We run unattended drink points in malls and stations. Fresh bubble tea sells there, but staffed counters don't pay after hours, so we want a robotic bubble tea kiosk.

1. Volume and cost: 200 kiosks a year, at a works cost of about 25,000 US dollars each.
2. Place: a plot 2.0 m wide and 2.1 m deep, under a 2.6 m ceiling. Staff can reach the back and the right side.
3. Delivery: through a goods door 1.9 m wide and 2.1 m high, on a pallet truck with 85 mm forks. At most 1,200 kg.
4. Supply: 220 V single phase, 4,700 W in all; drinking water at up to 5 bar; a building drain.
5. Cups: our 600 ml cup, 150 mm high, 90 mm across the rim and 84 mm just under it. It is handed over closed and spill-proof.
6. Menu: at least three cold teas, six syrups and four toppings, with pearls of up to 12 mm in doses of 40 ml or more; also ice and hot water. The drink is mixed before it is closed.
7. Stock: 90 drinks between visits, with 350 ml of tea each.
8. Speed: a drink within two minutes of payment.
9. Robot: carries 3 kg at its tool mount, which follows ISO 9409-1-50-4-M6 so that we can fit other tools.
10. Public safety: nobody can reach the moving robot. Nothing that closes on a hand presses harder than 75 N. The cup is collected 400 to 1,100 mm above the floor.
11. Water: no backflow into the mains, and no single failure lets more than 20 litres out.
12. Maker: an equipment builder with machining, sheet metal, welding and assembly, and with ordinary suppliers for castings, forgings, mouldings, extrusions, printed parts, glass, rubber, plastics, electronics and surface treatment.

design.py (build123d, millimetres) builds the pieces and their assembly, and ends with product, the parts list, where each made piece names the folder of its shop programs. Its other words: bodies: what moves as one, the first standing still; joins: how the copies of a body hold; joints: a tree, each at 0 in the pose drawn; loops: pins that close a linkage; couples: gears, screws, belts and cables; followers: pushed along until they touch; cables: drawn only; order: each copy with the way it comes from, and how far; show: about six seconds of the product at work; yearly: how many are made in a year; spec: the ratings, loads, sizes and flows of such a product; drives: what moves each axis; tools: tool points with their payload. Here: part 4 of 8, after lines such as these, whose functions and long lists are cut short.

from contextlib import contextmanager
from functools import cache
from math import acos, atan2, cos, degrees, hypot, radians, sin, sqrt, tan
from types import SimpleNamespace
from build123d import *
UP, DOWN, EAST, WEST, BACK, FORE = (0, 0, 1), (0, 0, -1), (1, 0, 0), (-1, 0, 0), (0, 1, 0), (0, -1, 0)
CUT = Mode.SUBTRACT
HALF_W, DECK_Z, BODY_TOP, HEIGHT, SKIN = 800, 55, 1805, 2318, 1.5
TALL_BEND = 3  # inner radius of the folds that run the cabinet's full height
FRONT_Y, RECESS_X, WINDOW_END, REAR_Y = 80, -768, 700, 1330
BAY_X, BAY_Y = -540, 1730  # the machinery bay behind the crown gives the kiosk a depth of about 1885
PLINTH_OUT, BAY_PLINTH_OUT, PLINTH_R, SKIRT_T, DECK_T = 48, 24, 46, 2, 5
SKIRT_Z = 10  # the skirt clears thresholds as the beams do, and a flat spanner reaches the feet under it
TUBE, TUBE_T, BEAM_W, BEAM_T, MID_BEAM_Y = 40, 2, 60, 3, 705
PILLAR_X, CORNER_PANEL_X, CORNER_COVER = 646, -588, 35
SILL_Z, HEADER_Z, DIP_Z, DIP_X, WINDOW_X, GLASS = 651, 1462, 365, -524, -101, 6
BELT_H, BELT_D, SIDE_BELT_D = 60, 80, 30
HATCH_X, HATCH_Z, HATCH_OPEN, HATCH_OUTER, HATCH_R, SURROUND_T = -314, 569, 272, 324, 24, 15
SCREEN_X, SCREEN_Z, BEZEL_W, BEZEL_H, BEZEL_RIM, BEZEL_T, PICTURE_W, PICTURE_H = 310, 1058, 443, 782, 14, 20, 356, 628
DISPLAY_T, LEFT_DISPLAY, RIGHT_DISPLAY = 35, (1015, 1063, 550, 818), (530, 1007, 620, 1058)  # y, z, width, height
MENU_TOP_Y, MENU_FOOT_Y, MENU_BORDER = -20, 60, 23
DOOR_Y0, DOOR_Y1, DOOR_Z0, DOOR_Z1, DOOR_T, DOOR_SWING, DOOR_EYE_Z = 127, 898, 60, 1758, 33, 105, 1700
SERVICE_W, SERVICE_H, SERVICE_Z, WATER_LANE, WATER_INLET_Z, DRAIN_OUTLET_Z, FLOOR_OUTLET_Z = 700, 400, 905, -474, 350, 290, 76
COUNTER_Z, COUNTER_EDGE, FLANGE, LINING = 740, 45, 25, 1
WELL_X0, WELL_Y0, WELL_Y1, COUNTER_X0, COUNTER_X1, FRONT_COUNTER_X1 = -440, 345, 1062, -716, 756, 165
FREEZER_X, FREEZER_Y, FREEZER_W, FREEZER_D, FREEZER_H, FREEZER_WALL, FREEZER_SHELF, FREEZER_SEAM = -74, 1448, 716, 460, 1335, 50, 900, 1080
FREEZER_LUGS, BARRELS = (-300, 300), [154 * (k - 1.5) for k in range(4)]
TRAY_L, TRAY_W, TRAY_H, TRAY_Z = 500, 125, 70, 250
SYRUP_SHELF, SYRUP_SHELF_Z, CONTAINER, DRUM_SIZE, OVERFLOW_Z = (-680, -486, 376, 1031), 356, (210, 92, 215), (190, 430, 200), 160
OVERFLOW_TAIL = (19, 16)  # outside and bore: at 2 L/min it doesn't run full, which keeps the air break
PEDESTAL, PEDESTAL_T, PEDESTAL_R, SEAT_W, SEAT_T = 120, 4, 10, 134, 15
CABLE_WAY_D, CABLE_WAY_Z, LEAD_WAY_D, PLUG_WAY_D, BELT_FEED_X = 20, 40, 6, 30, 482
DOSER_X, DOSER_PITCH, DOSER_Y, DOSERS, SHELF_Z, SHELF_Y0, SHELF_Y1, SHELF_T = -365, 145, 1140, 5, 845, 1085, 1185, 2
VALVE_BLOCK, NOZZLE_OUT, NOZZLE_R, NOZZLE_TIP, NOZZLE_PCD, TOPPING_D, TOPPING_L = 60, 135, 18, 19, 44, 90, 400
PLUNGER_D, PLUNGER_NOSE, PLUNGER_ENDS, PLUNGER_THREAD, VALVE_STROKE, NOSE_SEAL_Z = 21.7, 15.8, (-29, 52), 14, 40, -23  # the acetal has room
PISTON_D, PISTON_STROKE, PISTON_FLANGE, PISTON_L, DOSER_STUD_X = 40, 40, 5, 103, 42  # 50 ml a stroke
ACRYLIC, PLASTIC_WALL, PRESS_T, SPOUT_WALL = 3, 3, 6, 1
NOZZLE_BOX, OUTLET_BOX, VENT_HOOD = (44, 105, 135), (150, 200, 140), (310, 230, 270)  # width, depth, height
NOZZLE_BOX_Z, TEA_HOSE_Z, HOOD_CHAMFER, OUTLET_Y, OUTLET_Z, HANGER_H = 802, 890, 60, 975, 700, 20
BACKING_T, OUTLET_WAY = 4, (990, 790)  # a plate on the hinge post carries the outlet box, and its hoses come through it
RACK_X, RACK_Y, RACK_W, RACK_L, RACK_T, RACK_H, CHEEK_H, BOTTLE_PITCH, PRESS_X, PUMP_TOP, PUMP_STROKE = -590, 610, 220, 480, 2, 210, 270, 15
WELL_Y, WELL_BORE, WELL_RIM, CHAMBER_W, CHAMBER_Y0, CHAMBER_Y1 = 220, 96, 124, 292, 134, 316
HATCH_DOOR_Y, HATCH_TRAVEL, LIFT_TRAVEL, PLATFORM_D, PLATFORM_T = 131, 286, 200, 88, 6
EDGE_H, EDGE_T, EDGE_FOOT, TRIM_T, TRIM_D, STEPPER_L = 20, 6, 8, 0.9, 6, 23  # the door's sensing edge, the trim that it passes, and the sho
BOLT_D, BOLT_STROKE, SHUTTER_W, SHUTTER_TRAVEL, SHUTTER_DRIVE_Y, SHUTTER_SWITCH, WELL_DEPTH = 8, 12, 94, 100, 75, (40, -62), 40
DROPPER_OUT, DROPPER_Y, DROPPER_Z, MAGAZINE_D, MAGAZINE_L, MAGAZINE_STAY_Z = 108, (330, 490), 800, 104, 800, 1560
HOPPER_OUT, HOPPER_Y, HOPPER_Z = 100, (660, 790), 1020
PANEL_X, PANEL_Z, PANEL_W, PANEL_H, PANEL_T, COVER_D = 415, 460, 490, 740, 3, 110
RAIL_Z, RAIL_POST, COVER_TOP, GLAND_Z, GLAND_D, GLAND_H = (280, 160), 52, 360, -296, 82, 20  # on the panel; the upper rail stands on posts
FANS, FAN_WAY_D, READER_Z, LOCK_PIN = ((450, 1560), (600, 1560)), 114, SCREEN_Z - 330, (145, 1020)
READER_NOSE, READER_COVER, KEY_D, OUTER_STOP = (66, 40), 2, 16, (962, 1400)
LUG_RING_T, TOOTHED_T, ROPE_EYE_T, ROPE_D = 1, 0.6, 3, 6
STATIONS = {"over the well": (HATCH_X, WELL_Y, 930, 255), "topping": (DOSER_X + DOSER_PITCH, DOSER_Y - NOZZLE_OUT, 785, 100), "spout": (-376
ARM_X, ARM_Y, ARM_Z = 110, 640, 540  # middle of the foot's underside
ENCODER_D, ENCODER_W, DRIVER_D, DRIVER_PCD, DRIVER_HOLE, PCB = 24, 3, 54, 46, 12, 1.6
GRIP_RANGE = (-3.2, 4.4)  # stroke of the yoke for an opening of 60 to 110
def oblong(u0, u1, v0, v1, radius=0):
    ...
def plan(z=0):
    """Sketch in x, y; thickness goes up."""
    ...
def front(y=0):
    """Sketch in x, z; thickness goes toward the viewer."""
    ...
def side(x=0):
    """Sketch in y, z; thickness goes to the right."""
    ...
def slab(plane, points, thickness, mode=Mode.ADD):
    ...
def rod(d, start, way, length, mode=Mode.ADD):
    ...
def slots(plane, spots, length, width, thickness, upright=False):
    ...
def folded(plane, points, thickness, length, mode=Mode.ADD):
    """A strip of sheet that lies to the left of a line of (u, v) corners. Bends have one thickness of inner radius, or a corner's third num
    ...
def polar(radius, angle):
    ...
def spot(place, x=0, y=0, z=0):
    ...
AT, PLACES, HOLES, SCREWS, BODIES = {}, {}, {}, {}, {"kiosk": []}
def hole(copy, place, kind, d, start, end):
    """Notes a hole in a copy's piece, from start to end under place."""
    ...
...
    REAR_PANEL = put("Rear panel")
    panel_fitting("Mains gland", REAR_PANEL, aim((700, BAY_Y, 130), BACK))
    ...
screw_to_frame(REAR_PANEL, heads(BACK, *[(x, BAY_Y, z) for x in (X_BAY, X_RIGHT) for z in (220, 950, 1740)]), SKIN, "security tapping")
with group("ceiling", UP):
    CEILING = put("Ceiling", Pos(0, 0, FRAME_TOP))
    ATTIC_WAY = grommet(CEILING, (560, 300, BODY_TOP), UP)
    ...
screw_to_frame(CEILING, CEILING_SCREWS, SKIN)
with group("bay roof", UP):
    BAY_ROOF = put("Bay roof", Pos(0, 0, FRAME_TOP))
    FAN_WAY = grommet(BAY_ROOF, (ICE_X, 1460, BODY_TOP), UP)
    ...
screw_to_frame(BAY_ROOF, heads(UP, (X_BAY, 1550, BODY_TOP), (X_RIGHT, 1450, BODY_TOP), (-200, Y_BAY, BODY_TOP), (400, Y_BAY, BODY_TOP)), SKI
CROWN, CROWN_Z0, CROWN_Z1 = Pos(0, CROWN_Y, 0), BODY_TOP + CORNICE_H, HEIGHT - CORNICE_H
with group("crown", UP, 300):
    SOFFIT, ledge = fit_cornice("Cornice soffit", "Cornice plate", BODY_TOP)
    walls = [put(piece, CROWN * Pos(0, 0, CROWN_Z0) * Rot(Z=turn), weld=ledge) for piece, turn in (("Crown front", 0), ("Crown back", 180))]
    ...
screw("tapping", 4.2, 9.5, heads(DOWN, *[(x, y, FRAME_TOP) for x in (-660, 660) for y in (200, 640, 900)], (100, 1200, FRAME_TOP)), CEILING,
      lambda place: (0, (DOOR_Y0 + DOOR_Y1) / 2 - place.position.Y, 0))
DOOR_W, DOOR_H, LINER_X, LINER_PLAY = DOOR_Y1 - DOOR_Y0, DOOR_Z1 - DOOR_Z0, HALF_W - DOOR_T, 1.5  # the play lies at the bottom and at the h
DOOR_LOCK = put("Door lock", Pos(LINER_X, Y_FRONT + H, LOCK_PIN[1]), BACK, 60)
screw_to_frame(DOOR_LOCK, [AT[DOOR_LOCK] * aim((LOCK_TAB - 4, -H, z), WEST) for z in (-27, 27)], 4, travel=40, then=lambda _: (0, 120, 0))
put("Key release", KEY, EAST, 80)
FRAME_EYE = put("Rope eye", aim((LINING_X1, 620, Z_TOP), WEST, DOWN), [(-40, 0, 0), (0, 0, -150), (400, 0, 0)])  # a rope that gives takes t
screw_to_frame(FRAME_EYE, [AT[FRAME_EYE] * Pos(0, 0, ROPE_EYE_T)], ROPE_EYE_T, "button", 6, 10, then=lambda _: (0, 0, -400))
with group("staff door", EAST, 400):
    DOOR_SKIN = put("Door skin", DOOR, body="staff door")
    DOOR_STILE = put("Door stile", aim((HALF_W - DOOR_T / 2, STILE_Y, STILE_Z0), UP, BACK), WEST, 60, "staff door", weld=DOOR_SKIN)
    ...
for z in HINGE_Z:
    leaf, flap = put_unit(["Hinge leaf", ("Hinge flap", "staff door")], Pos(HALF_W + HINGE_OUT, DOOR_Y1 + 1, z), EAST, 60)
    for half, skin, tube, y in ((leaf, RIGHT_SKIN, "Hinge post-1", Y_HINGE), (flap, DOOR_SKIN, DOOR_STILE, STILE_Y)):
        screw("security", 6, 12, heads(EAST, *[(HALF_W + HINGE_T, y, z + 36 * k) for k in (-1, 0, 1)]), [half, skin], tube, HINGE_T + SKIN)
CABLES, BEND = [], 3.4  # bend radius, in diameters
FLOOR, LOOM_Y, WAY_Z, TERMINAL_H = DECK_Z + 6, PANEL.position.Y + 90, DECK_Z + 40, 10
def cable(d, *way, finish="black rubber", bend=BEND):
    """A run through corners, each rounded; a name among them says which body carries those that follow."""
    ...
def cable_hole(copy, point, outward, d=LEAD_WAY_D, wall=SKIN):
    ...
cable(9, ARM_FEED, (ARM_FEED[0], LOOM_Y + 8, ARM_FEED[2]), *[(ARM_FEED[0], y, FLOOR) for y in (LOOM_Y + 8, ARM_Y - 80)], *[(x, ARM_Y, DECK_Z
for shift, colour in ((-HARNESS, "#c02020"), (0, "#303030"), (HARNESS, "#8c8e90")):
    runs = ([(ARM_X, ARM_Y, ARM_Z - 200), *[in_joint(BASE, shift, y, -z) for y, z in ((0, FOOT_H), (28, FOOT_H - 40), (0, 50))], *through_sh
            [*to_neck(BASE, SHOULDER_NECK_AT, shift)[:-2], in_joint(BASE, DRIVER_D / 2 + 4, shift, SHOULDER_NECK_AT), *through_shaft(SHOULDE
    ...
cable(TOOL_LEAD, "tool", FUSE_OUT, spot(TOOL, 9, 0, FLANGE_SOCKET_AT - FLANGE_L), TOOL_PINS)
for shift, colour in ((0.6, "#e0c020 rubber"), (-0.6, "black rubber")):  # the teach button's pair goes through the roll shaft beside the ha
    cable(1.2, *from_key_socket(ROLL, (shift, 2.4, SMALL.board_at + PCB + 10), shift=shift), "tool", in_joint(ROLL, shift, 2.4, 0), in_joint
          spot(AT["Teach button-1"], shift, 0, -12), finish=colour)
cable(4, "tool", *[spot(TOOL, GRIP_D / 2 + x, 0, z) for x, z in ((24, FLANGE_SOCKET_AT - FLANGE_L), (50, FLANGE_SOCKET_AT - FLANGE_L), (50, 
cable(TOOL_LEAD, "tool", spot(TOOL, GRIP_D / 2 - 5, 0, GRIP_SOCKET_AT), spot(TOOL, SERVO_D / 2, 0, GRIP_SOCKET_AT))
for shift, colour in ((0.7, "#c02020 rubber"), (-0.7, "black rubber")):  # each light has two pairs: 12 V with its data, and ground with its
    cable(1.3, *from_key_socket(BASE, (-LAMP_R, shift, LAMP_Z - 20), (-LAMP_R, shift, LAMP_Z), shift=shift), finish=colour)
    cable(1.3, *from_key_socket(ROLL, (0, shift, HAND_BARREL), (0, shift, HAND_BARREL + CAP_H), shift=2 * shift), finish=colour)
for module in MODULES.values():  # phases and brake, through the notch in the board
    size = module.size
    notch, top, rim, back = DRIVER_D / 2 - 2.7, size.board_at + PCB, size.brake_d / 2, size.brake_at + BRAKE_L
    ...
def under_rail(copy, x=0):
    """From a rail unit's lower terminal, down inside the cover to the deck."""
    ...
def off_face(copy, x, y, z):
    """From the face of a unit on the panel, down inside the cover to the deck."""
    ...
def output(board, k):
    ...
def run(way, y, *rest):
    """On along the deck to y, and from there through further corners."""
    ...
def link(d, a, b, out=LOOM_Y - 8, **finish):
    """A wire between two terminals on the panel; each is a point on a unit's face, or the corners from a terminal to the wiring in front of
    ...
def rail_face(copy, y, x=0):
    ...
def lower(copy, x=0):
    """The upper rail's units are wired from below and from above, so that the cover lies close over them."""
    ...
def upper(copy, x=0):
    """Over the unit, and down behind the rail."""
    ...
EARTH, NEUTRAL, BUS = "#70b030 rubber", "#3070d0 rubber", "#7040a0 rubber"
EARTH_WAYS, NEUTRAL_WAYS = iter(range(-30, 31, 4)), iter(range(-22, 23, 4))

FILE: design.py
def with_cores(way):
    """A mains load's cable, whose neutral and earth cores leave its sheath for the two bars."""
    x, _, z = way[0]
    for bar, ways, drop, colour in (("Neutral bar-1", NEUTRAL_WAYS, 24, NEUTRAL), ("Earth bar-1", EARTH_WAYS, 30, EARTH)):
        end, split = spot(AT[bar], next(ways), -42, 38), z - drop - (0 if len(way) == 2 else 50)
        cable(2.5, (x, LOOM_Y, split), (end[0], LOOM_Y, split), end, finish=colour)
    return way


def inputs(board, k):
    return off_face(f"Output board-{board}", 11 + 5 * k, -33, PCB + TERMINAL_H)


REAR_WAY, MID_WAY, LEFT_WAY, FRONT_WAY = WELL_X0 + 1060, WELL_X0 + 430, WELL_Y0 + 482, FRONT_COUNTER_X1 - 300
BEHIND = WELL_Y1 + 42
cable(11, *run(under_rail("Isolator-1"), 900, (REAR_WAY + 25, 1000, WAY_Z + 10), (REAR_WAY + 25, BEHIND + 10, WAY_Z + 10), (735, BEHIND + 10, WAY_Z + 10), (735, 1340, 130), (700, 1400, 130), (700, BAY_Y + 22, 130)))
cable(7.5, *run(with_cores(under_rail("Breaker-1")), 900, (REAR_WAY + 12, 1000, WAY_Z - 8), (REAR_WAY + 12, BEHIND + 24, WAY_Z - 8), (722, BEHIND + 24, WAY_Z - 8), (722, 1360, WAY_Z - 8), (520, 1360, WAY_Z - 8), (520, 1395, WAY_Z - 8)))  # hot tank
cable(7.5, *run(with_cores(under_rail("Breaker-2")), 910, (REAR_WAY, 1000, WAY_Z + 10), (REAR_WAY, BEHIND, WAY_Z + 10), (REAR_WAY, BEHIND, 500), (*ICE_WAY[:2], 600), ICE_WAY))  # ice maker
cable(3, *run(under_rail("Contactor-2", -16), 940, (REAR_WAY + 6, 1000, WAY_Z + 10), (REAR_WAY + 6, BEHIND, WAY_Z + 10), (REAR_WAY + 6, BEHIND, 500),
              *[(ICE_WAY[0] + 5.5, ICE_WAY[1], z) for z in (600, COUNTER_Z)]))  # its dispense signal
cable(7.5, *run(with_cores(under_rail("Breaker-3")), 920, (REAR_WAY - 15, 1000, WAY_Z), (REAR_WAY - 15, BEHIND, WAY_Z), (REAR_WAY - 15, BEHIND, 285), (REAR_WAY - 15, 1180, 285)))  # compressor
cable(7.5, *run(with_cores(under_rail("Breaker-4")), 930, (REAR_WAY - 30, 1000, WAY_Z), (REAR_WAY - 30, BEHIND + 15, WAY_Z), (335, BEHIND + 15, WAY_Z), (335, 1380, WAY_Z), (FREEZER_X + FREEZER_W / 2, 1380, WAY_Z)))  # freezer
LEFT_LANE = WELL_X0 - 32


def to_the_left(way, y, *rest):
    """Through the left cabinet's cable way."""
    return run(way, y, (-340, y, FLOOR), (-400, y, WAY_Z), (LEFT_LANE, y, WAY_Z), *rest)


def to_the_front(way, y, x, *rest):
    """Through the front cabinet's cable way."""
    return run(way, y, (x, y, FLOOR), (x, 370, WAY_Z), *rest)


for d, start, y, shift in ((7.5, with_cores(under_rail("Contactor-4")), 15, 0), (3, output(2, 2), 5, 5.5)):  # sealer: mains, and the start signal
    cable(d, *to_the_left(start, LEFT_WAY + y, (LEFT_LANE, SEALER_WAY[1] + shift, WAY_Z), *[(SEALER_WAY[0], SEALER_WAY[1] + shift, z) for z in (WAY_Z, COUNTER_Z)]))
cable(7, *run(with_cores(under_rail("Breaker-6", 5)), 420, (FRONT_WAY + 28, 420, FLOOR), (FRONT_WAY + 28, 375, WAY_Z), (FRONT_WAY + 28, 312, WAY_Z), (-80, 285, WAY_Z)))  # pearl warmer
cable(7, *run(with_cores(under_rail("Breaker-6", -5)), LEFT_WAY + 38, (-340, LEFT_WAY + 38, FLOOR), *[(x, LEFT_WAY + 38, WAY_Z) for x in (-400, -770)], (-770, LEFT_DISPLAY[0], 600),
              (-770, LEFT_DISPLAY[0], LEFT_DISPLAY[1] - 160), (-HALF_W, LEFT_DISPLAY[0], LEFT_DISPLAY[1] - 160)))
for a, b in (("Isolator-1", "Earth leakage breaker-1"), *[(f"Breaker-{k}", f"Breaker-{k + 2}") for k in range(1, 5)], ("Breaker-1", "Breaker-6")):
    link(4, upper(a)[:2], upper(b)[:2])
link(4, upper("Isolator-1", -9)[:2], upper("Earth leakage breaker-1", 9)[:2], finish=NEUTRAL)
link(4, lower("Earth leakage breaker-1", -9), upper("Breaker-1"))
link(4, lower("Earth leakage breaker-1", 9), lower("Neutral bar-1", next(NEUTRAL_WAYS)), finish=NEUTRAL)
for supply, x, y, z in (("Arm supply-1", -85, 45, 40), ("Control supply-1", 60, 35, 30)):
    link(2.5, spot(AT[supply], x + 6, y, z), lower("Neutral bar-1", next(NEUTRAL_WAYS)), finish=NEUTRAL)
    link(2.5, spot(AT[supply], x + 12, y, z), lower("Earth bar-1", next(EARTH_WAYS)), finish=EARTH)
CONTROLLER, CONTROL_SUPPLY = AT["Arm controller-1"], AT["Control supply-1"]
for d, a, b in ((5, lower("Breaker-6"), spot(CONTROL_SUPPLY, 60, 35, 30)), (5, lower("Breaker-5"), spot(AT["Arm supply-1"], -85, 45, 40)),
                (6, spot(AT["Arm supply-1"], -60, 45, 40), upper("Arm fuse-1")), (6, lower("Arm fuse-1"), rail_face("Contactor-1", 33, 10)),  # 48 V
                (6, rail_face("Contactor-1", -33, 10), rail_face("Contactor-2", 33, 10)), (6, rail_face("Contactor-2", -33, 10), spot(CONTROLLER, 0, 45, 55)),
                (6, rail_face("Brake chopper-1", -33), spot(CONTROLLER, 30, 45, 55)),
                (4, spot(CONTROL_SUPPLY, 40, 35, 30), rail_face("Contactor-1", 33, -6)), (4, rail_face("Contactor-1", -33, -6), rail_face("Contactor-2", 33, -6)),  # 24 V for all that moves
                *[(4, rail_face("Contactor-2", -33, -6), upper(f"Fuse terminal-{k}")) for k in (1, 3, 5)],
                (4, lower("Fuse terminal-5"), rail_face("Safety relay-3", 33, -6)), *[(4, rail_face("Safety relay-3", -33, -6), spot(AT[f"Stepper driver-{k}"], 0, 35, 28)) for k in (1, 2)],
                (3, rail_face("Safety relay-3", -33, 6), inputs(2, 1)[0]),
                (3, output(2, 1)[0], rail_face("Contactor-2", 33, -16)),
                (5, lower("Breaker-5"), rail_face("Contactor-3", 33)), (5, rail_face("Contactor-3", -33), rail_face("Contactor-4", 33)),  # 230 V for the sealer
                *[(4, spot(CONTROL_SUPPLY, 30 - 8 * k, 35, 30), upper(f"Fuse terminal-{k}")) for k in (2, 4, 6)],  # 24 V that stays on
                *[(4, lower(f"Fuse terminal-{k}"), spot(AT[f"Output board-{k}"], -53, 0, PCB + TERMINAL_H)) for k in (1, 2)],
                *[(3, lower("Fuse terminal-6"), rail_face(f"Safety relay-{k}", 33, 6)) for k in (1, 2, 3)],
                *[(3, rail_face("Safety relay-1", 33, -6), rail_face(f"Contactor-{k}", 33, 19)) for k in (1, 2, 3, 4)],  # coils and mirror contacts
                *[(3, rail_face(f"Safety relay-{k}", -33), spot(CONTROLLER, 45 + 15 * k, 45, 55)) for k in (1, 2)]):
    link(d, a, b)
FAN_LEAD = spot(AT["Filter fan-1"])
link(3, output(2, 5)[0], [FAN_LEAD, (FAN_LEAD[0] - 30, *FAN_LEAD[1:])])

# ---- Stop circuit: both buttons and the door's switch go to the first safety relay, the hatch's bolt and the well's shutter to the second, light curtain and sensing edge to the third
INNER_STOP_BACK = tuple(Vector(spot(AT[INNER_STOP_BUTTON], z=-16)) + Vector(FORE) * 11)
link(3, [INNER_STOP_BACK, *upper("Earth leakage breaker-1", 3)[2:]], rail_face("Safety relay-1", 33))
OUTER_STOP_BACK = spot(AT[OUTER_STOP_BUTTON], z=-22)
cable(4, *run(under_rail("Safety relay-1", 4), 270, (730, 270, FLOOR), (730, OUTER_STOP[0], FLOOR), (LINING_X1 + 9, OUTER_STOP[0], FLOOR), (LINING_X1 + 9, OUTER_STOP[0], 1000), (LINING_X1 + 5, OUTER_STOP[0], 1100),
               (LINING_X1 + 5, *OUTER_STOP), OUTER_STOP_BACK))
for start, x, z in ((under_rail("Safety relay-1", -4), 682, 20), (output(2, 3), 690, 0)):  # door lock: switch and solenoid
    cable(4, *run(start, 250, (x, 250, FLOOR), (x, LOCK_PIN[0], FLOOR), (x, LOCK_PIN[0], LOCK_PIN[1] + z), (LINER_X - 30, LOCK_PIN[0], LOCK_PIN[1] + z)))
for start, y, x in ((under_rail("Safety relay-2", 4), 455, 186), (output(2, 8), 462, 194)):  # hatch lock: switch and solenoid
    x, face, z = end = spot(GUIDES, x, 22, 0)
    cable(4, *to_the_front(start, y, x, (x, face + 25, WAY_Z), (x, face + 25, z), end))
for start, y, x, end in ((under_rail("Safety relay-2", -4), 469, -215, spot(AT[SHUTTER_SENSOR], 11, 0, -4.5)), (under_rail("Fuse terminal-5"), 476, -223, spot(AT[SHUTTER_DRIVE], SHUTTER_TRAVEL + 70, 0, -4.5))):
    behind = CHAMBER_Y1 + 14
    cable(4, *to_the_front(start, y, FRONT_WAY - 26, (FRONT_WAY - 26, behind, WAY_Z), (x, behind, WAY_Z), (x, behind, end[2]), (x, *end[1:]), end))

# ---- Earth: the cord's core goes to the terminal on the rail, and from there to the welded frame and to the earth bar. Each painted cover has a lead of its own
def to_lug(lug, *way):
    return [*way, spot(AT[lug], 36, 0, 2.5), spot(AT[lug], 20, 0, 2.5)]


link(4, lower("Isolator-1"), lower("Earth terminal-1", 2), finish=EARTH)
link(4, upper("Earth terminal-1")[:2], upper("Earth bar-1")[:2], finish=EARTH)
cable(4, *to_lug(DECK_EARTH, *run(under_rail("Earth terminal-1", -2), 255, (590, 255, FLOOR))), finish=EARTH)
cable(4, *to_lug(COVER_EARTH, *lower("Earth bar-1", next(EARTH_WAYS)), spot(AT[COVER_EARTH], 70, 0, 50)), finish=EARTH)
cable(4, *to_lug(REAR_EARTH, *to_lug(BAY_EARTH)[::-1], (664, 1690, 90), (730, 1700, 150)), finish=EARTH)

for k, (stepper, x) in enumerate((("Stepper-1", FRONT_WAY - 20), ("Stepper-2", FRONT_WAY - 8)), 1):
    _, y, z = end = spot(AT[stepper], 21.15, 0, STEPPER_L / 2)
    cable(5, *run(off_face(f"Stepper driver-{k}", 0, -30, 28), 450 - 10 * k, (x, 450 - 10 * k, FLOOR), (x, 380, WAY_Z), (x, y, WAY_Z), (x, y, z), end))
for bar in CURTAINS:
    end, (x, y, z) = (spot(AT[bar], -120, 0, out) for out in (0, -20))
    cable(3, *run(under_rail("Safety relay-3", 4), 402, (FRONT_WAY - 32, 402, FLOOR), (FRONT_WAY - 32, 370, WAY_Z), (FRONT_WAY - 32, 300, WAY_Z), (x, 300, 380), (x, 180, 380), (x, 180, z), (x, y, z), end))
EDGE_X, EDGE_Y = HATCH_X + 110, HATCH_DOOR_Y + 1.3  # the edge's lead is taped down the door's back, and hangs in a loop under it
cable(2.5, *run(under_rail("Safety relay-3", -4), 395, (FRONT_WAY - 38, 395, FLOOR), (FRONT_WAY - 38, 370, WAY_Z), (FRONT_WAY - 38, 290, WAY_Z), (EDGE_X, 290, 290), (EDGE_X, 200, 290), (EDGE_X, 200, 200)),
      "hatch", (EDGE_X, EDGE_Y + 12, 200), (EDGE_X, EDGE_Y, 400), (EDGE_X, EDGE_Y, DOOR_EDGE_Z - EDGE_FOOT))
HOSE, MAINS_HOSE = "white silicone", "#b8c0c8 rubber"  # the second is a braided drinking-water hose for 10 bar
for k, ((x, y, _, depth, height, _), barrel) in enumerate(zip(MACHINES["Tea pump"], BARRELS), 1):
    lane, way_x, nozzles = WELL_Y1 + 34 - 5 * (k % 2), MID_WAY + 14 * (k - 2.5), DOSER_X + (k - 0.5) * DOSER_PITCH
    cable(4, *run(under_rail("Fuse terminal-1", k - 2.5), 960 - 8 * k, (way_x, 960 - 8 * k, FLOOR), (way_x, 1020, WAY_Z), (way_x, lane - 16, WAY_Z), (x, lane - 16, WAY_Z), (x, y - depth / 2, WAY_Z)))
    x0, neck, down = FREEZER_X + barrel, DECK_Z + FREEZER_SHELF + 300, FREEZER_Y - FREEZER_D / 2 + FREEZER_WALL + 20
    cable(8, (x0, FREEZER_Y, neck - 290), (x0, FREEZER_Y, neck), (x0, down, neck), (x0, down, 500), (x0, y + 10, 500), (x, y + 10, 440), (x, y + 10, DECK_Z + height + 20), finish=HOSE)
    for sign in (1, -1):
        tail = (nozzles + 10 * sign, SHELF_Y0 - NOZZLE_BOX[1] + 22, NOZZLE_BOX_Z + 16)
        cable(8, (x + 5 * sign, y - 8, DECK_Z + height + 20), (x + 5 * sign, y - 8, 520), (nozzles + 5 * sign, DOSER_Y - 12, 680), (nozzles + 5 * sign, DOSER_Y - 12, TEA_HOSE_Z), (*tail[:2], TEA_HOSE_Z), tail, finish=HOSE)
cable(4, *run(under_rail("Fuse terminal-3", 2), 975, (MID_WAY + 32, 975, FLOOR), (MID_WAY + 32, 1020, WAY_Z + 12), (MID_WAY + 32, 1120, WAY_Z + 12)))  # valve bank
for y in (1085, 1160):  # syrup and water pumps
    cable(5, *to_the_left(under_rail("Fuse terminal-3"), LEFT_WAY + 30, (LEFT_LANE, y, WAY_Z + 20), (-513, y, WAY_Z + 20)))
cable(4, *run(under_rail("Fuse terminal-3", -2), 410, (STRAW_WAY[0], 410, FLOOR), (STRAW_WAY[0], 370, WAY_Z + 12), (*STRAW_WAY[:2], WAY_Z + 12), STRAW_WAY))  # straw dispenser

# ---- Station bus: one RS-485 pair from the host through every station in turn; the syrup pumps end it with their resistor
RISER_X, RISER_Y, BUS_Z, HOST = 186, 150, WAY_Z + 15, AT["Android host-1"]
bus_port = lambda board, x: spot(AT[f"Output board-{board}"], x, -33, PCB + TERMINAL_H)
cable(4, *run(off_face("Output board-2", -26, -33, PCB + TERMINAL_H), 292, (RISER_X + 8, 292, FLOOR), (RISER_X + 8, RISER_Y + 24, FLOOR), (RISER_X + 8, RISER_Y + 24, 1100), (270, 98, 1180), spot(HOST, 40, -55, 16.5)), finish=BUS)
for a, b in ((bus_port(2, -21), bus_port(1, -21)), (bus_port(1, -26), spot(AT["Stepper driver-1"], 24, 35, 28)), (spot(AT["Stepper driver-1"], -24, 35, 28), spot(AT["Stepper driver-2"], 24, 35, 28))):
    link(4, a, b, finish=BUS)
SHUTTER_IN, SHUTTER_OUT = (spot(AT[SHUTTER_DRIVE], SHUTTER_TRAVEL + 70, y, -4.5) for y in (-6, 6))
BEHIND_CHAMBER, STRAW_IN, STRAW_OUT = CHAMBER_Y1 + 14, *[(STRAW_WAY[0] + x, STRAW_WAY[1] + 3, COUNTER_Z) for x in (-4, 4)]
cable(4, *to_the_front(off_face("Stepper driver-2", -24, -35, 28), 483, FRONT_WAY - 26, (FRONT_WAY - 26, BEHIND_CHAMBER, WAY_Z), *[(-207, BEHIND_CHAMBER, z) for z in (WAY_Z, SHUTTER_IN[2])],
                       (-207, *SHUTTER_IN[1:]), SHUTTER_IN), finish=BUS)
cable(4, SHUTTER_OUT, (-226, *SHUTTER_OUT[1:]), *[(-226, BEHIND_CHAMBER, z) for z in (SHUTTER_OUT[2], 690)], (STRAW_IN[0], BEHIND_CHAMBER, 690), (*STRAW_IN[:2], 690), STRAW_IN, finish=BUS)
cable(4, STRAW_OUT, (*STRAW_OUT[:2], BUS_Z), (STRAW_OUT[0], 370, BUS_Z), (STRAW_OUT[0], 420, FLOOR), (STRAW_OUT[0], 968, FLOOR), (MID_WAY + 40, 968, FLOOR), (MID_WAY + 40, 1020, WAY_Z),
      (MID_WAY + 40, 1088, WAY_Z), (326, 1088, BUS_Z), (326, 1150, BUS_Z), (310, 1150, BUS_Z), finish=BUS)

for way in (((260, 1150), (215, 1150)), ((165, 1150), (60, 1150)),  # tea pumps 4 and 3, valve bank
            ((-100, 1135), (-122, 1135), (-122, 1100), (-250, 1100), (-250, 1150), (-272, 1150)), ((-322, 1150), (-367, 1150)),  # tea pumps 2 and 1
            ((-417, 1150), (-513, 1150)), ((-663, 1160), (-690, 1160), (-690, 1100), (-663, 1100))):  # water pump, syrup pumps
    cable(4, *[(x, y, BUS_Z) for x, y in way], finish=BUS)

# ---- Air
AIR, BANK_TOP = "#3070d0 plastic", DECK_Z + 70
cable(8, (450, 1205, 360), (450, 1125, 360), (48, 1125, 360), (48, 1140, 250), (48, 1140, BANK_TOP), finish=AIR)
for k in range(DOSERS):
    x, slot, port = DOSER_X + k * DOSER_PITCH, DOSER_X + (max(k, 1) - 0.5) * DOSER_PITCH + (-6 if k == 0 else 6), -80 + 26 * k
    for y, z in ((1165, 146), (1153, 105)):  # both sides of the plunger's cylinder
        fitting = spot(AT[f"Valve cylinder-{k + 1}"], -32, 8, z)
        cable(4, (port, y, BANK_TOP), (port, y, 560 + 12 * k), (slot, y - 8, 700), (slot, y - 8, 955), (slot, 1075, fitting[2]), *[(x - 60, 1045, fitting[2])] * (k == 0), (x - 60, *fitting[1:]), fitting, finish=AIR)
    turner = spot(AT[f"Rotary actuator-{k + 1}"], 0, VALVE_BLOCK / 2 + 23, 19)
    cable(4, (port + 8, 1172, BANK_TOP), (port + 8, 1172, 530 + 12 * k), (slot, 1163, 700), (slot, 1163, 930), (slot, turner[1], 930), (*turner[:2], 930), turner, finish=AIR)
    cable(4, (port + 8, 1140, BANK_TOP), (port + 8, 1140, 500 + 12 * k), (x, DOSER_Y, 690), DOSER_WAYS[k], (x, DOSER_Y, SHELF_Z + PISTON_FLANGE - PISTON_L), finish=AIR)
for k in range(3):
    foot, z = spot(AT[f"Press cylinder-{k + 1}"], z=0), 640 + 8 * k
    cable_hole("Rack stand-1", (*foot[:2], COUNTER_Z + RACK_H), UP, 8, RACK_T)
    cable_hole("Bottle tray-1", foot, UP, 8)
    cable(4, (-92, 1130 + 6 * k, BANK_TOP), (-92, 1130 + 6 * k, z - 220), (-92, 1195, z - 220), (-500, 1195, z - 220), (-500, 1100, z), (foot[0], 1000, z), (*foot[:2], z), foot, finish=AIR)

# ---- Syrups: from each container through its pump to a spout
for k, container in enumerate(CONTAINERS):
    (x, y, _), head, tail = AT[container].position, -648 + 24 * k, spot(AT[f"Spout tap-{k + 1}"], z=-16)
    cable(6, (x, y, SYRUP_SHELF_Z + 10), (x, y, 615), (head, y + 40, 615), (head, 1072, 615), (head, 1072, DECK_Z + 300), finish=HOSE)  # a dip hose, which is lifted out
    cable(6, (head, 1098, DECK_Z + 300), (head, 1098, 690), (tail[0], 860, 690), (*tail[:2], 690), tail, finish=HOSE)

# ---- Water: from the mains through the inlet valve into the drum, and from the drum through the filter to the pump, whose valves feed the hot tank, the ice maker and the cold nozzle
FILTER_TOP, PUMP_TOP_Z, TANK_TOP = DECK_Z + 350, DECK_Z + 90, DECK_Z + 440
VALVE_TAIL, LEVEL_SWITCH = spot(AT[FLOAT_VALVE], 15, 0, 20), spot(AT[FLOAT_VALVE], -15, 0, 16)
UNDER_SHELF, COIL = SYRUP_SHELF_Z - 30, spot(AT[WATER_INLET], 0, 38, 39)
cable(8, spot(AT[WATER_INLET], z=63), (WATER_LANE, 1120, WATER_INLET_Z), (WATER_LANE, 1040, UNDER_SHELF), (WATER_LANE, 690, UNDER_SHELF), (*VALVE_TAIL[:2], UNDER_SHELF), VALVE_TAIL, finish=MAINS_HOSE)
cable(4, *to_the_left(output(1, 1), LEFT_WAY + 22, (LEFT_LANE, 1280, WAY_Z), (LEFT_LANE, 1560, COIL[2]), (COIL[0], 1620, COIL[2]), COIL))
for start, y, shift in (([*inputs(1, 3), (315, 300, FLOOR)], LEFT_WAY - 30, 1.5), (inputs(2, 3), LEFT_WAY - 36, -1.5)):  # the drum's high and low level, each on its own input
    end = (LEVEL_SWITCH[0] + shift, *LEVEL_SWITCH[1:])
    cable(3, *to_the_left(start, y, (LEFT_LANE, y, UNDER_SHELF - 12), (end[0], 660, UNDER_SHELF - 12), (*end[:2], UNDER_SHELF - 12), end))
LEAK = spot(AT["Leak sensor-1"], 0, -17, 8)
cable(3, *to_the_left([*inputs(1, 2), (320, 300, FLOOR)], LEFT_WAY + 8, (LEAK[0], LEFT_WAY + 60, LEAK[2]), LEAK))
cable(8, spot(AT[DRUM], z=10), (*spot(AT[DRUM])[:2], UNDER_SHELF), (LEFT_LANE, 760, UNDER_SHELF), (LEFT_LANE, 1080, UNDER_SHELF), (-490, 1160, 465), (-198, 1160, 465), (-198, 1160, FILTER_TOP), finish=HOSE)
cable(8, (-174, 1160, FILTER_TOP), (-174, 1160, 480), (-530, 1180, 480), (-530, 1180, PUMP_TOP_Z), finish=HOSE)


def from_the_pump(k, *rest):
    x, z = -640 + 25 * k, 600 + 12 * k
    cable(6, (x, 1180, PUMP_TOP_Z), (x, 1180, z), (-460, 1204, z), (340, 1204, z), *rest, finish=HOSE)


def to_the_outlet(k):
    """Through the wall's hollow to a nozzle of the outlet box."""
    (x, y, z), shift = spot(AT[f"Tea nozzle-{2 * DOSERS - 1 + k}"], z=16), polar(3.6, 90 + 120 * k)
    low, high = [(v + shift[0], w + shift[1]) for _, v, w in HOSE_WAYS]
    return (690, *low), (783, *low), (783, *high), (x + 90, *high), (x, y, high[1]), (x, y, z)


from_the_pump(0, (340, 1380, 600), (495, 1530, 600), (495, 1530, TANK_TOP))
from_the_pump(1, (*ICE_WATER[:2], 612), ICE_WATER)
from_the_pump(2, (590, 1204, 624), *to_the_outlet(0))
for k, x in ((1, 520), (2, 545)):  # the hot tank's outlet, and its vent
    cable(6, (x, 1530, TANK_TOP), (x, 1530, 624), *to_the_outlet(k), finish=HOSE)

# ---- Drains: those of ice maker and hatch chamber run into trays, the trays' into the waste tank, and its pump's out through the rear panel.
# The drum's overflow falls freely on the floor, which drains through the rear panel without a pump
DRAIN_HOSE, DRAIN_BEND = 12, 3  # the two hoses to the rear panel, of bore 10, and their bend radius in diameters
SPILL, GULLY, OVERFLOW = spot(AT[CHAMBER_TAIL], z=-18), spot(AT[FLOOR_TAIL], z=-18), spot(AT[DRUM], 60, DRUM_SIZE[1] / 2 + 20, OVERFLOW_Z)
cable(11, SPILL, (*SPILL[:2], CHAMBER_WAY[2] + 3), (SPILL[0], 450, CHAMBER_WAY[2] - 6), (SPILL[0], 450, TRAY_Z + 46), finish=HOSE)
cable(OVERFLOW_TAIL[1] + 2, OVERFLOW, (OVERFLOW[0], OVERFLOW_WAY[1], OVERFLOW[2] - 5), (-395, OVERFLOW_WAY[1], OVERFLOW_WAY[2] - 3), (-373, OVERFLOW_WAY[1], OVERFLOW_WAY[2] - 25), finish=HOSE)
cable(DRAIN_HOSE, GULLY, (*GULLY[:2], FLOOR_WAY[2]), (WATER_LANE - 4, *FLOOR_WAY[1:]), (WATER_LANE - 4, 1400, FLOOR_OUTLET_Z), spot(AT[FLOOR_OUTLET], z=-28), finish=HOSE, bend=DRAIN_BEND)
cable(10, ICE_DRAIN, (*ICE_DRAIN[:2], DRAIN_WAY[2]), (DRAIN_WAY[0], 1000, DRAIN_WAY[2]), (590, 1000, DRAIN_WAY[2] - 20), (590, 1000, 300), finish=HOSE)
for fitting, x in (("Drain fitting-2", 28), ("Drain fitting-3", -28)):
    tail, port = spot(AT[fitting], z=-18), spot(AT[WASTE_TANK], x, 220, 125)
    cable(11, tail, (*tail[:2], 190), (port[0], tail[1], 184), (port[0], 860, port[2]), port, finish=HOSE)
SUMP_TOP = spot(AT[SUMP_PUMP], z=6)
cable(DRAIN_HOSE, SUMP_TOP, (*SUMP_TOP[:2], DRAIN_OUTLET_Z), (WATER_LANE, *SUMP_WAY[1:]), spot(AT[DRAIN_OUTLET], z=-28), finish=HOSE, bend=DRAIN_BEND)
for d, start, y in ((4, under_rail("Fuse terminal-4", 2), -3), (3, [*inputs(1, 4), (310, 300, FLOOR)], 4)):  # the pump's supply, and its high-level switch
    x, y, z = end = spot(AT[SUMP_PUMP], 14, y, 6)
    cable(d, *run(start, y, (-311, y, FLOOR), (-311, y, z + 30), (x, y, z + 30), end))


# ---- Staff door: the 24 V loom, the display's mains and both earth leads cross the hinge in a loop
def to_the_door(start, x, y, z):
    """Under the floor to its edge, up between floor and door, and round in a loop."""
    return [*run(start, 300, (x, 400, FLOOR), (x, y, FLOOR), (752, y, FLOOR), (752, y, 230), (680, y - 20, z - 140)), "staff door"]


for start, x, y, shift in ((output(1, 6), 700, 860, -3.7), (with_cores(under_rail("Breaker-6")), 690, 870, 3.7)):
    cable(7, *to_the_door(start, x, y, DOOR_WAY[2]), *[(LINER_X + u, DOOR_WAY[1] + shift, DOOR_WAY[2]) for u in (-70, 12)])
cable(4, *to_the_door(under_rail("Earth bar-1", next(EARTH_WAYS)), 712, 850, 540), *to_lug(DOOR_EARTH, spot(AT[DOOR_EARTH], 70, 0, 10)), finish=EARTH)
cable(4, *to_the_door(under_rail("Earth bar-1", next(EARTH_WAYS)), 718, 844, EARTH_WAY[2]), *to_lug(SKIN_EARTH, *[(LINER_X + u, *EARTH_WAY[1:]) for u in (-70, 18)]), finish=EARTH)
cable(ROPE_D, spot(AT[FRAME_EYE], 32, 0, 4.5), spot(AT[FRAME_EYE], 55, 0, 4.5), (700, 620, DOOR_EYE_Z), (700, 620, 1540), "staff door", spot(AT[DOOR_EYE], 160, 0, 4.5), spot(AT[DOOR_EYE], 32, 0, 4.5),
      finish="white plastic")
for way in (output(1, 5), output(1, 7), output(1, 8), inputs(1, 1)):  # further motors, and the home switches
    cable(3, *run(way, 260, (output(1, 6)[0][0], 285, FLOOR)))
IN_DOOR = LINER_X + 12
cable(5, "staff door", (IN_DOOR, *DOOR_WAY[1:]), (IN_DOOR, RIGHT_DISPLAY[0], 700), (IN_DOOR, RIGHT_DISPLAY[0], RIGHT_DISPLAY[1] - 160), (HALF_W, RIGHT_DISPLAY[0], RIGHT_DISPLAY[1] - 160))
for y, z in (*[(y, DROPPER_Z + 20) for y in DROPPER_Y], *[(y, HOPPER_Z + 45) for y in HOPPER_Y]):
    cable(3, "staff door", (IN_DOOR, *DOOR_WAY[1:]), (IN_DOOR + 5, y, 720), (IN_DOOR + 5, y, z), cable_hole(LINER, (LINER_X, y, z), WEST, 12))

# ---- Screen wall, ceiling and lights
SCREEN_PORT = (SCREEN_X, FRONT_Y, SCREEN_Z - 160)
cable(6, *run(off_face("Control supply-1", 20, -20, 30), 270, (RISER_X, 270, FLOOR), (RISER_X, RISER_Y, FLOOR), (RISER_X, RISER_Y, 1150), (RISER_X, 98, 1220), (RISER_X, 98, HOST.position.Z), spot(HOST, 80, 0, 16.5)))
cable(5, *run(off_face("Arm controller-1", 80, -30, 55), 285, (RISER_X + 8, 285, FLOOR), (RISER_X + 8, RISER_Y + 12, FLOOR), (RISER_X + 8, RISER_Y + 12, 1120), (250, 98, 1180), spot(HOST, 60, -55, 16.5)))
cable(6, spot(HOST, 0, -55, 16.5), (SCREEN_X, 98, 1050), (SCREEN_X, 115, 980), (SCREEN_X, 115, SCREEN_PORT[2]), SCREEN_PORT)
cable(4, spot(HOST, -30, -55, 16.5), (SCREEN_X + 30, 98, 1190), (SCREEN_X + 30, 94, 900), spot(AT["Payment reader-1"], -30, 30, 12.5))
cable(4, spot(HOST, -40, 55, 16.5), (SCREEN_X + 40, 98, 1380), (SCREEN_X + 40, 140, 1440), (SCREEN_X + 40, 140, FRAME_TOP - 12), (520, 900, FRAME_TOP - 12), (520, 955, FRAME_TOP - 12))  # camera


def up_the_pillar(k, x, z):
    return run(output(2, k), 260, (x, 260, FLOOR), (x, 170, FLOOR), (x, 170, z))


cable(4, *up_the_pillar(4, 700, 1600), (560, 170, 1600), (560, FRONT_Y - 22, 1600), (560, FRONT_Y - 22, HEADER_Z + MENU_H / 2), (560, FRONT_Y - 4, HEADER_Z + MENU_H / 2))  # menu light
cable(4, *up_the_pillar(5, 712, FRAME_TOP - 16), (712, FAN_WAY[1], FRAME_TOP - 16), (*FAN_WAY[:2], FRAME_TOP - 16), (*FAN_WAY[:2], BODY_TOP + 20))  # fans
for (x, y), sign in zip(FANS, (1, -1)):
    cable(3, (*FAN_WAY[:2], BODY_TOP + 20), (FAN_WAY[0], y, BODY_TOP + 20), (x + 60 * sign, y, BODY_TOP + 20))
ATTIC = BODY_TOP + 14
cable(4, *up_the_pillar(6, 724, FRAME_TOP - 20), (*ATTIC_WAY[:2], FRAME_TOP - 20), (*ATTIC_WAY[:2], ATTIC), (400, 420, ATTIC), (327.5, 420, ATTIC))
for a, b in (((272.5, 420), (-372.5, 420)), ((300, 447.5), (300, 922.5)), ((-400, 447.5), (-400, 922.5))):  # downlights
    cable(4, (*a, ATTIC), (*b, ATTIC))
cable(4, *run(under_rail("Fuse terminal-4"), 260, (736, 260, FLOOR), (736, 170, FLOOR), (736, 170, FRAME_TOP - 32)), (ATTIC_WAY[0] + 4, ATTIC_WAY[1], FRAME_TOP - 32), (ATTIC_WAY[0] + 4, ATTIC_WAY[1], ATTIC))
cable(4, *[(ATTIC_WAY[0] + 4, ATTIC_WAY[1], z) for z in (ATTIC, CROWN_Z1 + 14)])
for host, (x, y, z) in CROWN_LIGHTS:
    cable(3, cable_hole(host, (x, y, z), DOWN), (x, y, z + 14), (ATTIC_WAY[0] + 4, ATTIC_WAY[1], z + 14))

def belt_light(tube, x, y, z):
    """From a strip up into the belt, through which the leads run."""
    return [cable_hole(tube, (x, y, z - BELT_H / 2), DOWN, wall=TUBE_T), (x, y, z)]


(_, HIGH), (LEFT_DROP, _), (_, LOW), (RIGHT_DROP, _), *_ = BELT_LINE
cable(3, *run(output(2, 7), Y_FRONT, (BELT_FEED_X, Y_FRONT, HIGH), *belt_light(BELT[4], BELT_FEED_X, STRIP_Y, HIGH)[::-1]))
cable(3, *belt_light(BELT[4], 100, STRIP_Y, HIGH), (RIGHT_DROP, STRIP_Y, HIGH), (RIGHT_DROP, STRIP_Y, LOW), *belt_light(BELT[2], -120, STRIP_Y, LOW)[::-1])
cable(3, *belt_light(BELT[2], -510, STRIP_Y, LOW), (LEFT_DROP, STRIP_Y, LOW), (LEFT_DROP, STRIP_Y, HIGH), (STRIP_X, STRIP_Y, HIGH), *belt_light(SIDE_BELT, STRIP_X, 220, HIGH)[::-1])
for x in BEZEL_LIGHTS:
    cable(3, *run(output(2, 7), 275, (RISER_X - 8, 275, FLOOR), (RISER_X - 8, RISER_Y, FLOOR), (RISER_X - 8, RISER_Y, 860), (x, RISER_Y, 870), (x, FRONT_Y + 30, 910), (x, FRONT_Y + SKIN + 4, 910)))
SIGN_WAY = spot(ROUND_SIGN, 0, gap, SKIN)
cable_hole("Round sign back-1", SIGN_WAY, FORE)
cable(3, (-427.5, 420, ATTIC), (SIGN_WAY[0], 420, ATTIC), (SIGN_WAY[0], 420, SIGN_WAY[2]), SIGN_WAY)

SEAL_Z = PANEL_Z + GLAND_Z + GLAND_H
for lead in CABLES:  # the foam closes round each cable that leaves the panel
    for (_, (x, y, above), _), (_, (*_, below), _) in zip(lead["through"], lead["through"][1:]):
        if above > SEAL_Z > below and abs(x - PANEL_X) < GLAND_X and abs(y - LOOM_Y - 4) < 5:
            hole(CABLE_SEAL, Pos(x, y, SEAL_Z), "bore", lead["d"], 0, GLAND_H)



def reach(x, y, rim, yaw, seconds, **more):
    """Brings the upright cup to a place; more moves other joints with it."""
    bearing, upper, fore, _ = arm_angles(x, y, rim, yaw)
    turns = {"base": bearing - BEARING, "shoulder": upper - UPPER_SLOPE, "elbow": fore - upper - FORE_SLOPE + UPPER_SLOPE, "wrist": FORE_SLOPE - fore, "swivel": yaw - bearing - YAW + BEARING}
    return {"move": {name: round(angle, 1) for name, angle in turns.items()} | more, "seconds": seconds}


CUP_X, CUP_Y, CUP_Z = AT[HELD_CUP].position
ABOVE_WELL, MIDDLE, BEFORE_SPOUT, BEFORE_TOPPING = (-280, 240, 1020, 245), (-300, 540, 900, 180), (-300, 780, 840, 140), (-200, 880, 780, 115)
SHOW = [
    reach(*ABOVE_WELL, 0.3), reach(*MIDDLE, 0.5), reach(*BEFORE_SPOUT, 0.4), reach(*BEFORE_TOPPING, 0.4), reach(*STATIONS["topping"], 0.3),
    {"move": {"topping plug 2": 90, "topping valve 2": VALVE_STROKE}, "seconds": 0.3}, {"move": {"topping piston 2": PISTON_STROKE}, "seconds": 0.4},
    {"move": {"topping plug 2": 0, "topping valve 2": 0}, "seconds": 0.3}, reach(*BEFORE_TOPPING, 0.4, **{"topping piston 2": 0}), reach(*STATIONS["spout"], 0.6),
    {"move": {"syrup press 2": -PUMP_STROKE, "sealer tray": 50}, "seconds": 0.6},
    reach(*BEFORE_SPOUT, 0.6, **{"syrup press 2": 0, "sealer tray": 0}), reach(*MIDDLE, 0.4, roll=20), {"move": {"roll": -20}, "seconds": 0.4}, {"move": {"roll": 0}, "seconds": 0.2},
    reach(*ABOVE_WELL, 0.5), reach(CUP_X, CUP_Y, CUP_Z, YAW, 0.3), reach(CUP_X, CUP_Y, RIM_ON_PLATFORM + 1, YAW, 0.4),
    {"move": {"grip": GRIP_RANGE[1]}, "seconds": 0.4}, {"move": {"lift": -LIFT_TRAVEL, "cup": -LIFT_TRAVEL}, "seconds": 2.5},
    {"move": {"shutter": SHUTTER_TRAVEL}, "seconds": 0.8}, {"move": {"hatch bolt": BOLT_STROKE}, "seconds": 0.1}, {"move": {"hatch": -HATCH_TRAVEL}, "seconds": 2.9},
]


# ======================================================================== Pieces of the cabinet

def flat_sheet(piece, plane, points, thickness, windows=()):
    with BuildPart() as sheet:
        slab(plane, points, thickness)
        for window in windows:
            slab(plane, window, thickness, CUT)
        cut_holes(piece)
    return sheet.part


def strip(piece, plane, points, thickness, length):
    with BuildPart() as sheet:
        folded(plane, points, thickness, length)
        cut_holes(piece)
    return sheet.part


def centred(width, height, radius=0, u=0, v=0):
    return oblong(u - width / 2, u + width / 2, v - height / 2, v + height / 2, radius)


def box_tube(width, height, wall, z0, z1):
    slab(plan(z0), centred(width, height, 1.5 * wall), z1 - z0)
    slab(plan(z0), centred(width - 2 * wall, height - 2 * wall, wall / 2), z1 - z0, CUT)


def frame_member(piece):
    section, ((start, end), *_) = FRAME[piece]
    with BuildPart() as tube:
        box_tube(*section, 0, (Vector(end) - Vector(start)).length)
        cut_holes(piece)
    return tube.part


def make_cross_beam():
    return frame_member("Cross beam")


def make_side_beam():
    return frame_member("Side beam")


def make_bay_side_beam():
    return frame_member("Bay side beam")


def make_bay_cross_beam():
    return frame_member("Bay cross beam")


def make_corner_post():
    return frame_member("Corner post")


def make_front_post():
    return frame_member("Front post")


def make_short_post():
    return frame_member("Short post")


def make_wide_post():
    return frame_member("Wide post")


def make_latch_post():
    return frame_member("Latch post")


def make_hinge_post():
    return frame_member("Hinge post")


def make_bay_left_post():
    return frame_member("Bay left post")


def make_bay_right_post():
    return frame_member("Bay right post")


def make_front_sill():
    return frame_member("Front sill")


def make_hatch_sill():
    return frame_member("Hatch sill")


def make_left_rail():
    return frame_member("Left rail")


def make_header_rail():
    return frame_member("Header rail")


def make_stub_post():
    return frame_member("Stub post")


def make_left_top_rail():
    return frame_member("Left top rail")


def make_return_rail():
    return frame_member("Return rail")


def make_bay_rail():
    return frame_member("Bay rail")


def make_door_rail():
    return frame_member("Door rail")


def make_right_rail():
    return frame_member("Right rail")


def make_rear_rail():
    return frame_member("Rear rail")


def make_deck():
    r = PLINTH_R + SKIRT_T
    return flat_sheet("Deck", plan(), [(-PLINTH_X, PLINTH_Y0, r), (PLINTH_X, PLINTH_Y0, r), (PLINTH_X, PLINTH_Y1), (-PLINTH_X, PLINTH_Y1, r)], DECK_T)


def make_bay_deck():
    r = PLINTH_R + SKIRT_T
    return flat_sheet("Bay deck", plan(), [(PLINTH_BAY_X, PLINTH_Y1), (PLINTH_X, PLINTH_Y1), (PLINTH_X, PLINTH_BAY_Y, r), (PLINTH_BAY_X, PLINTH_BAY_Y, r)], DECK_T)


def skirt_strip(points):
    return strip("", plan(), points, SKIRT_T, DECK_Z - DECK_T - SKIRT_Z)


def make_front_skirt():
    return skirt_strip([(-PLINTH_X, SKIRT_SEAM_Y), (-PLINTH_X, PLINTH_Y0, PLINTH_R), (PLINTH_X, PLINTH_Y0, PLINTH_R), (PLINTH_X, SKIRT_SEAM_Y)])


def make_right_skirt():
    return skirt_strip([(PLINTH_X, SKIRT_SEAM_Y), (PLINTH_X, PLINTH_BAY_Y, PLINTH_R), (ARM_X, PLINTH_BAY_Y)])


def make_left_skirt():
    return skirt_strip([(ARM_X, PLINTH_BAY_Y), (PLINTH_BAY_X, PLINTH_BAY_Y, PLINTH_R), (PLINTH_BAY_X, PLINTH_Y1), (-PLINTH_X, PLINTH_Y1, PLINTH_R), (-PLINTH_X, SKIRT_SEAM_Y)])


def make_pedestal():
    with BuildPart() as column:
        slab(plan(), centred(PEDESTAL, PEDESTAL, PEDESTAL_R), ARM_Z - SEAT_T - DECK_Z)
        slab(plan(), centred(PEDESTAL - 2 * PEDESTAL_T, PEDESTAL - 2 * PEDESTAL_T, PEDESTAL_R - PEDESTAL_T), ARM_Z - SEAT_T - DECK_Z, CUT)
        rod(CABLE_WAY_D, (PEDESTAL / 2, 0, CABLE_WAY_Z), WEST, PEDESTAL_T, CUT)
    return column.part


def make_pedestal_seat():
    a, b = SEAT_W / 2, SEAT_W / 2 - 10
    return flat_sheet("Pedestal seat", plan(), [(a, -b), (a, b), (b, a), (-b, a), (-a, b), (-a, -b), (-b, -a), (b, -a)], SEAT_T, [centred(40, 40, 12)])


def make_backing_plate():
    (x, y0, z0), (_, y1, z1) = BACKING
    return flat_sheet("Backing plate", side(x), [(y0, z0), (y1, z0, 8), (y1, z1, 8), (y0, z1)], BACKING_T, [centred(32, 32, 8, *OUTLET_WAY)])


def reader_window(u, v):
    return centred(READER_NOSE[0] + 4, READER_NOSE[1] + 4, 5, u, v)


def make_front_skin():
    return flat_sheet("Front skin", front(FRONT_Y + SKIN), [(CORNER_PANEL_X, DECK_Z), (PILLAR_X + 12, DECK_Z), (PILLAR_X + 12, HEADER_Z), (WINDOW_X, HEADER_Z), (WINDOW_X, DIP_Z),
                                                         (DIP_X, DIP_Z), (DIP_X, SILL_Z), (CORNER_PANEL_X, SILL_Z)], SKIN,
                      [reader_window(SCREEN_X, READER_Z), *[centred(5, 440, 2, x, SCREEN_Z) for x in BEZEL_LIGHTS]])


def make_corner_panel():
    return strip("Corner panel", plan(DECK_Z), [(RECESS_X, WINDOW_END - SKIN), (RECESS_X, FRONT_Y), (CORNER_PANEL_X, FRONT_Y)], SKIN, SILL_Z - DECK_Z)


def make_corner_cover():
    return strip("Corner cover", plan(SILL_Z), [(RECESS_X, FRONT_Y + CORNER_COVER), (RECESS_X, FRONT_Y), (RECESS_X + CORNER_COVER, FRONT_Y)], SKIN, HEADER_Z - SILL_Z)


def make_left_skin():
    edge = WINDOW_END - SKIN
    with BuildPart() as skin:
        folded(plan(DECK_Z), [(BAY_X, REAR_Y), (-HALF_W, REAR_Y, TALL_BEND), (-HALF_W, edge + SKIN + TALL_BEND)], SKIN, BODY_TOP - DECK_Z)
        folded(plan(DECK_Z), [(-HALF_W, edge + 30), (-HALF_W, edge, TALL_BEND), (RECESS_X, edge)], SKIN, HEADER_Z - DECK_Z - 3)  # reveal of the side window
        slab(side(-HALF_W), oblong(FRONT_Y + SKIN, edge + 30, HEADER_Z, BODY_TOP), SKIN)
        cut_holes("Left skin")
    return skin.part


def make_pillar():
    return strip("Pillar", plan(DECK_Z), [(PILLAR_X, FRONT_Y), (PILLAR_X, 0, TALL_BEND), (HALF_W, 0, TALL_BEND), (HALF_W, Y_FRONT + H)], SKIN, BODY_TOP - DECK_Z)


def make_bay_skin():
    return flat_sheet("Bay skin", side(BAY_X), oblong(REAR_Y, BAY_Y, DECK_Z, BODY_TOP), SKIN)


def make_right_skin():
    y, z = DOOR_Y1 + 2, Z_TOP - H
    return flat_sheet("Right skin", side(HALF_W - SKIN), [(y, DECK_Z), (BAY_Y, DECK_Z), (BAY_Y, BODY_TOP), (Y_FRONT + H, BODY_TOP), (Y_FRONT + H, z), (y, z)], SKIN)


def make_rear_panel():
    with BuildPart() as panel:
        slab(front(BAY_Y), oblong(BAY_X + SKIN, HALF_W - SKIN, DECK_Z, BODY_TOP), SKIN)
        slots(front(BAY_Y), [(-350 + 160 * i, z + 24 * k) for z, first in ((200, 0), (1120, 5)) for i in range(first, 7) for k in range(5)], 120, 8, SKIN)
        slab(front(BAY_Y), oblong(FREEZER_X - SERVICE_W / 2 + 26, FREEZER_X + SERVICE_W / 2 - 26, SERVICE_Z + 22, SERVICE_Z + SERVICE_H - 16, 4), SKIN, CUT)
        cut_holes("Rear panel")
    return panel.part


def make_service_panel():
    return flat_sheet("Service panel", plan(), oblong(-SERVICE_W / 2, SERVICE_W / 2, 0, SERVICE_H, 3), SKIN)


def make_menu_back():
    return flat_sheet("Menu back", front(FRONT_Y + SKIN), centred(MENU_W, MENU_H, 0, MENU_X, HEADER_Z + MENU_H / 2), SKIN, [centred(20, 20, 6, 560, 1600)])


MENU_SECTION = [(FRONT_Y, FRAME_TOP), (MENU_TOP_Y, FRAME_TOP), (MENU_FOOT_Y, HEADER_Z), (FRONT_Y, HEADER_Z)]
DIFFUSER_W, DIFFUSER_H = MENU_W - 2 * MENU_BORDER, MENU_H / cos(radians(MENU_TILT)) - 2 * MENU_BORDER


def make_menu_face():
    with BuildPart() as face:
        folded(side(SKIN - HALF_W), MENU_SECTION, SKIN, MENU_W - 2 * SKIN)
        slab(Plane(MENU_FACE).offset(-SKIN), centred(DIFFUSER_W - 24, DIFFUSER_H - 24, 5), SKIN, CUT)
    return face.part


def make_menu_cheek():
    return flat_sheet("", side(), MENU_SECTION, SKIN)


def make_menu_diffuser():
    return flat_sheet("", plan(), centred(DIFFUSER_W, DIFFUSER_H, 1), ACRYLIC)


def belt_run(piece):
    _, a, b = next(run for run in BELT_RUNS if run[0] == piece)
    return hypot(b[0] - a[0], b[1] - a[1])


def belt_length(piece, start_mitre, end_mitre):
    """x is the belt's depth, y its height; a mitre of 1 lengthens the tube on its +y side."""
    length, h = belt_run(piece), BELT_H / 2
    with BuildPart() as tube:
        box_tube(BELT_D, BELT_H, TUBE_T, -h, length + h)
        slab(side(-BELT_D), [(-h, start_mitre * h), (h, -start_mitre * h), (h, length + end_mitre * h), (-h, length - end_mitre * h)], 2 * BELT_D, Mode.INTERSECT)
        cut_holes(piece)
    return tube.part


BELT_MITRES = {"Belt left": (0, 1), "Belt drop": (1, -1), "Belt dip": (-1, -1), "Belt right": (1, 0)}


def make_belt_left():
    return belt_length("Belt left", *BELT_MITRES["Belt left"])


def make_belt_drop():
    return belt_length("Belt drop", *BELT_MITRES["Belt drop"])


def make_belt_dip():
    return belt_length("Belt dip", *BELT_MITRES["Belt dip"])


def make_belt_right():
    return belt_length("Belt right", *BELT_MITRES["Belt right"])


def make_belt_end():
    return flat_sheet("", side(), oblong(0, BELT_D, 0, BELT_H, 3), SKIRT_T)
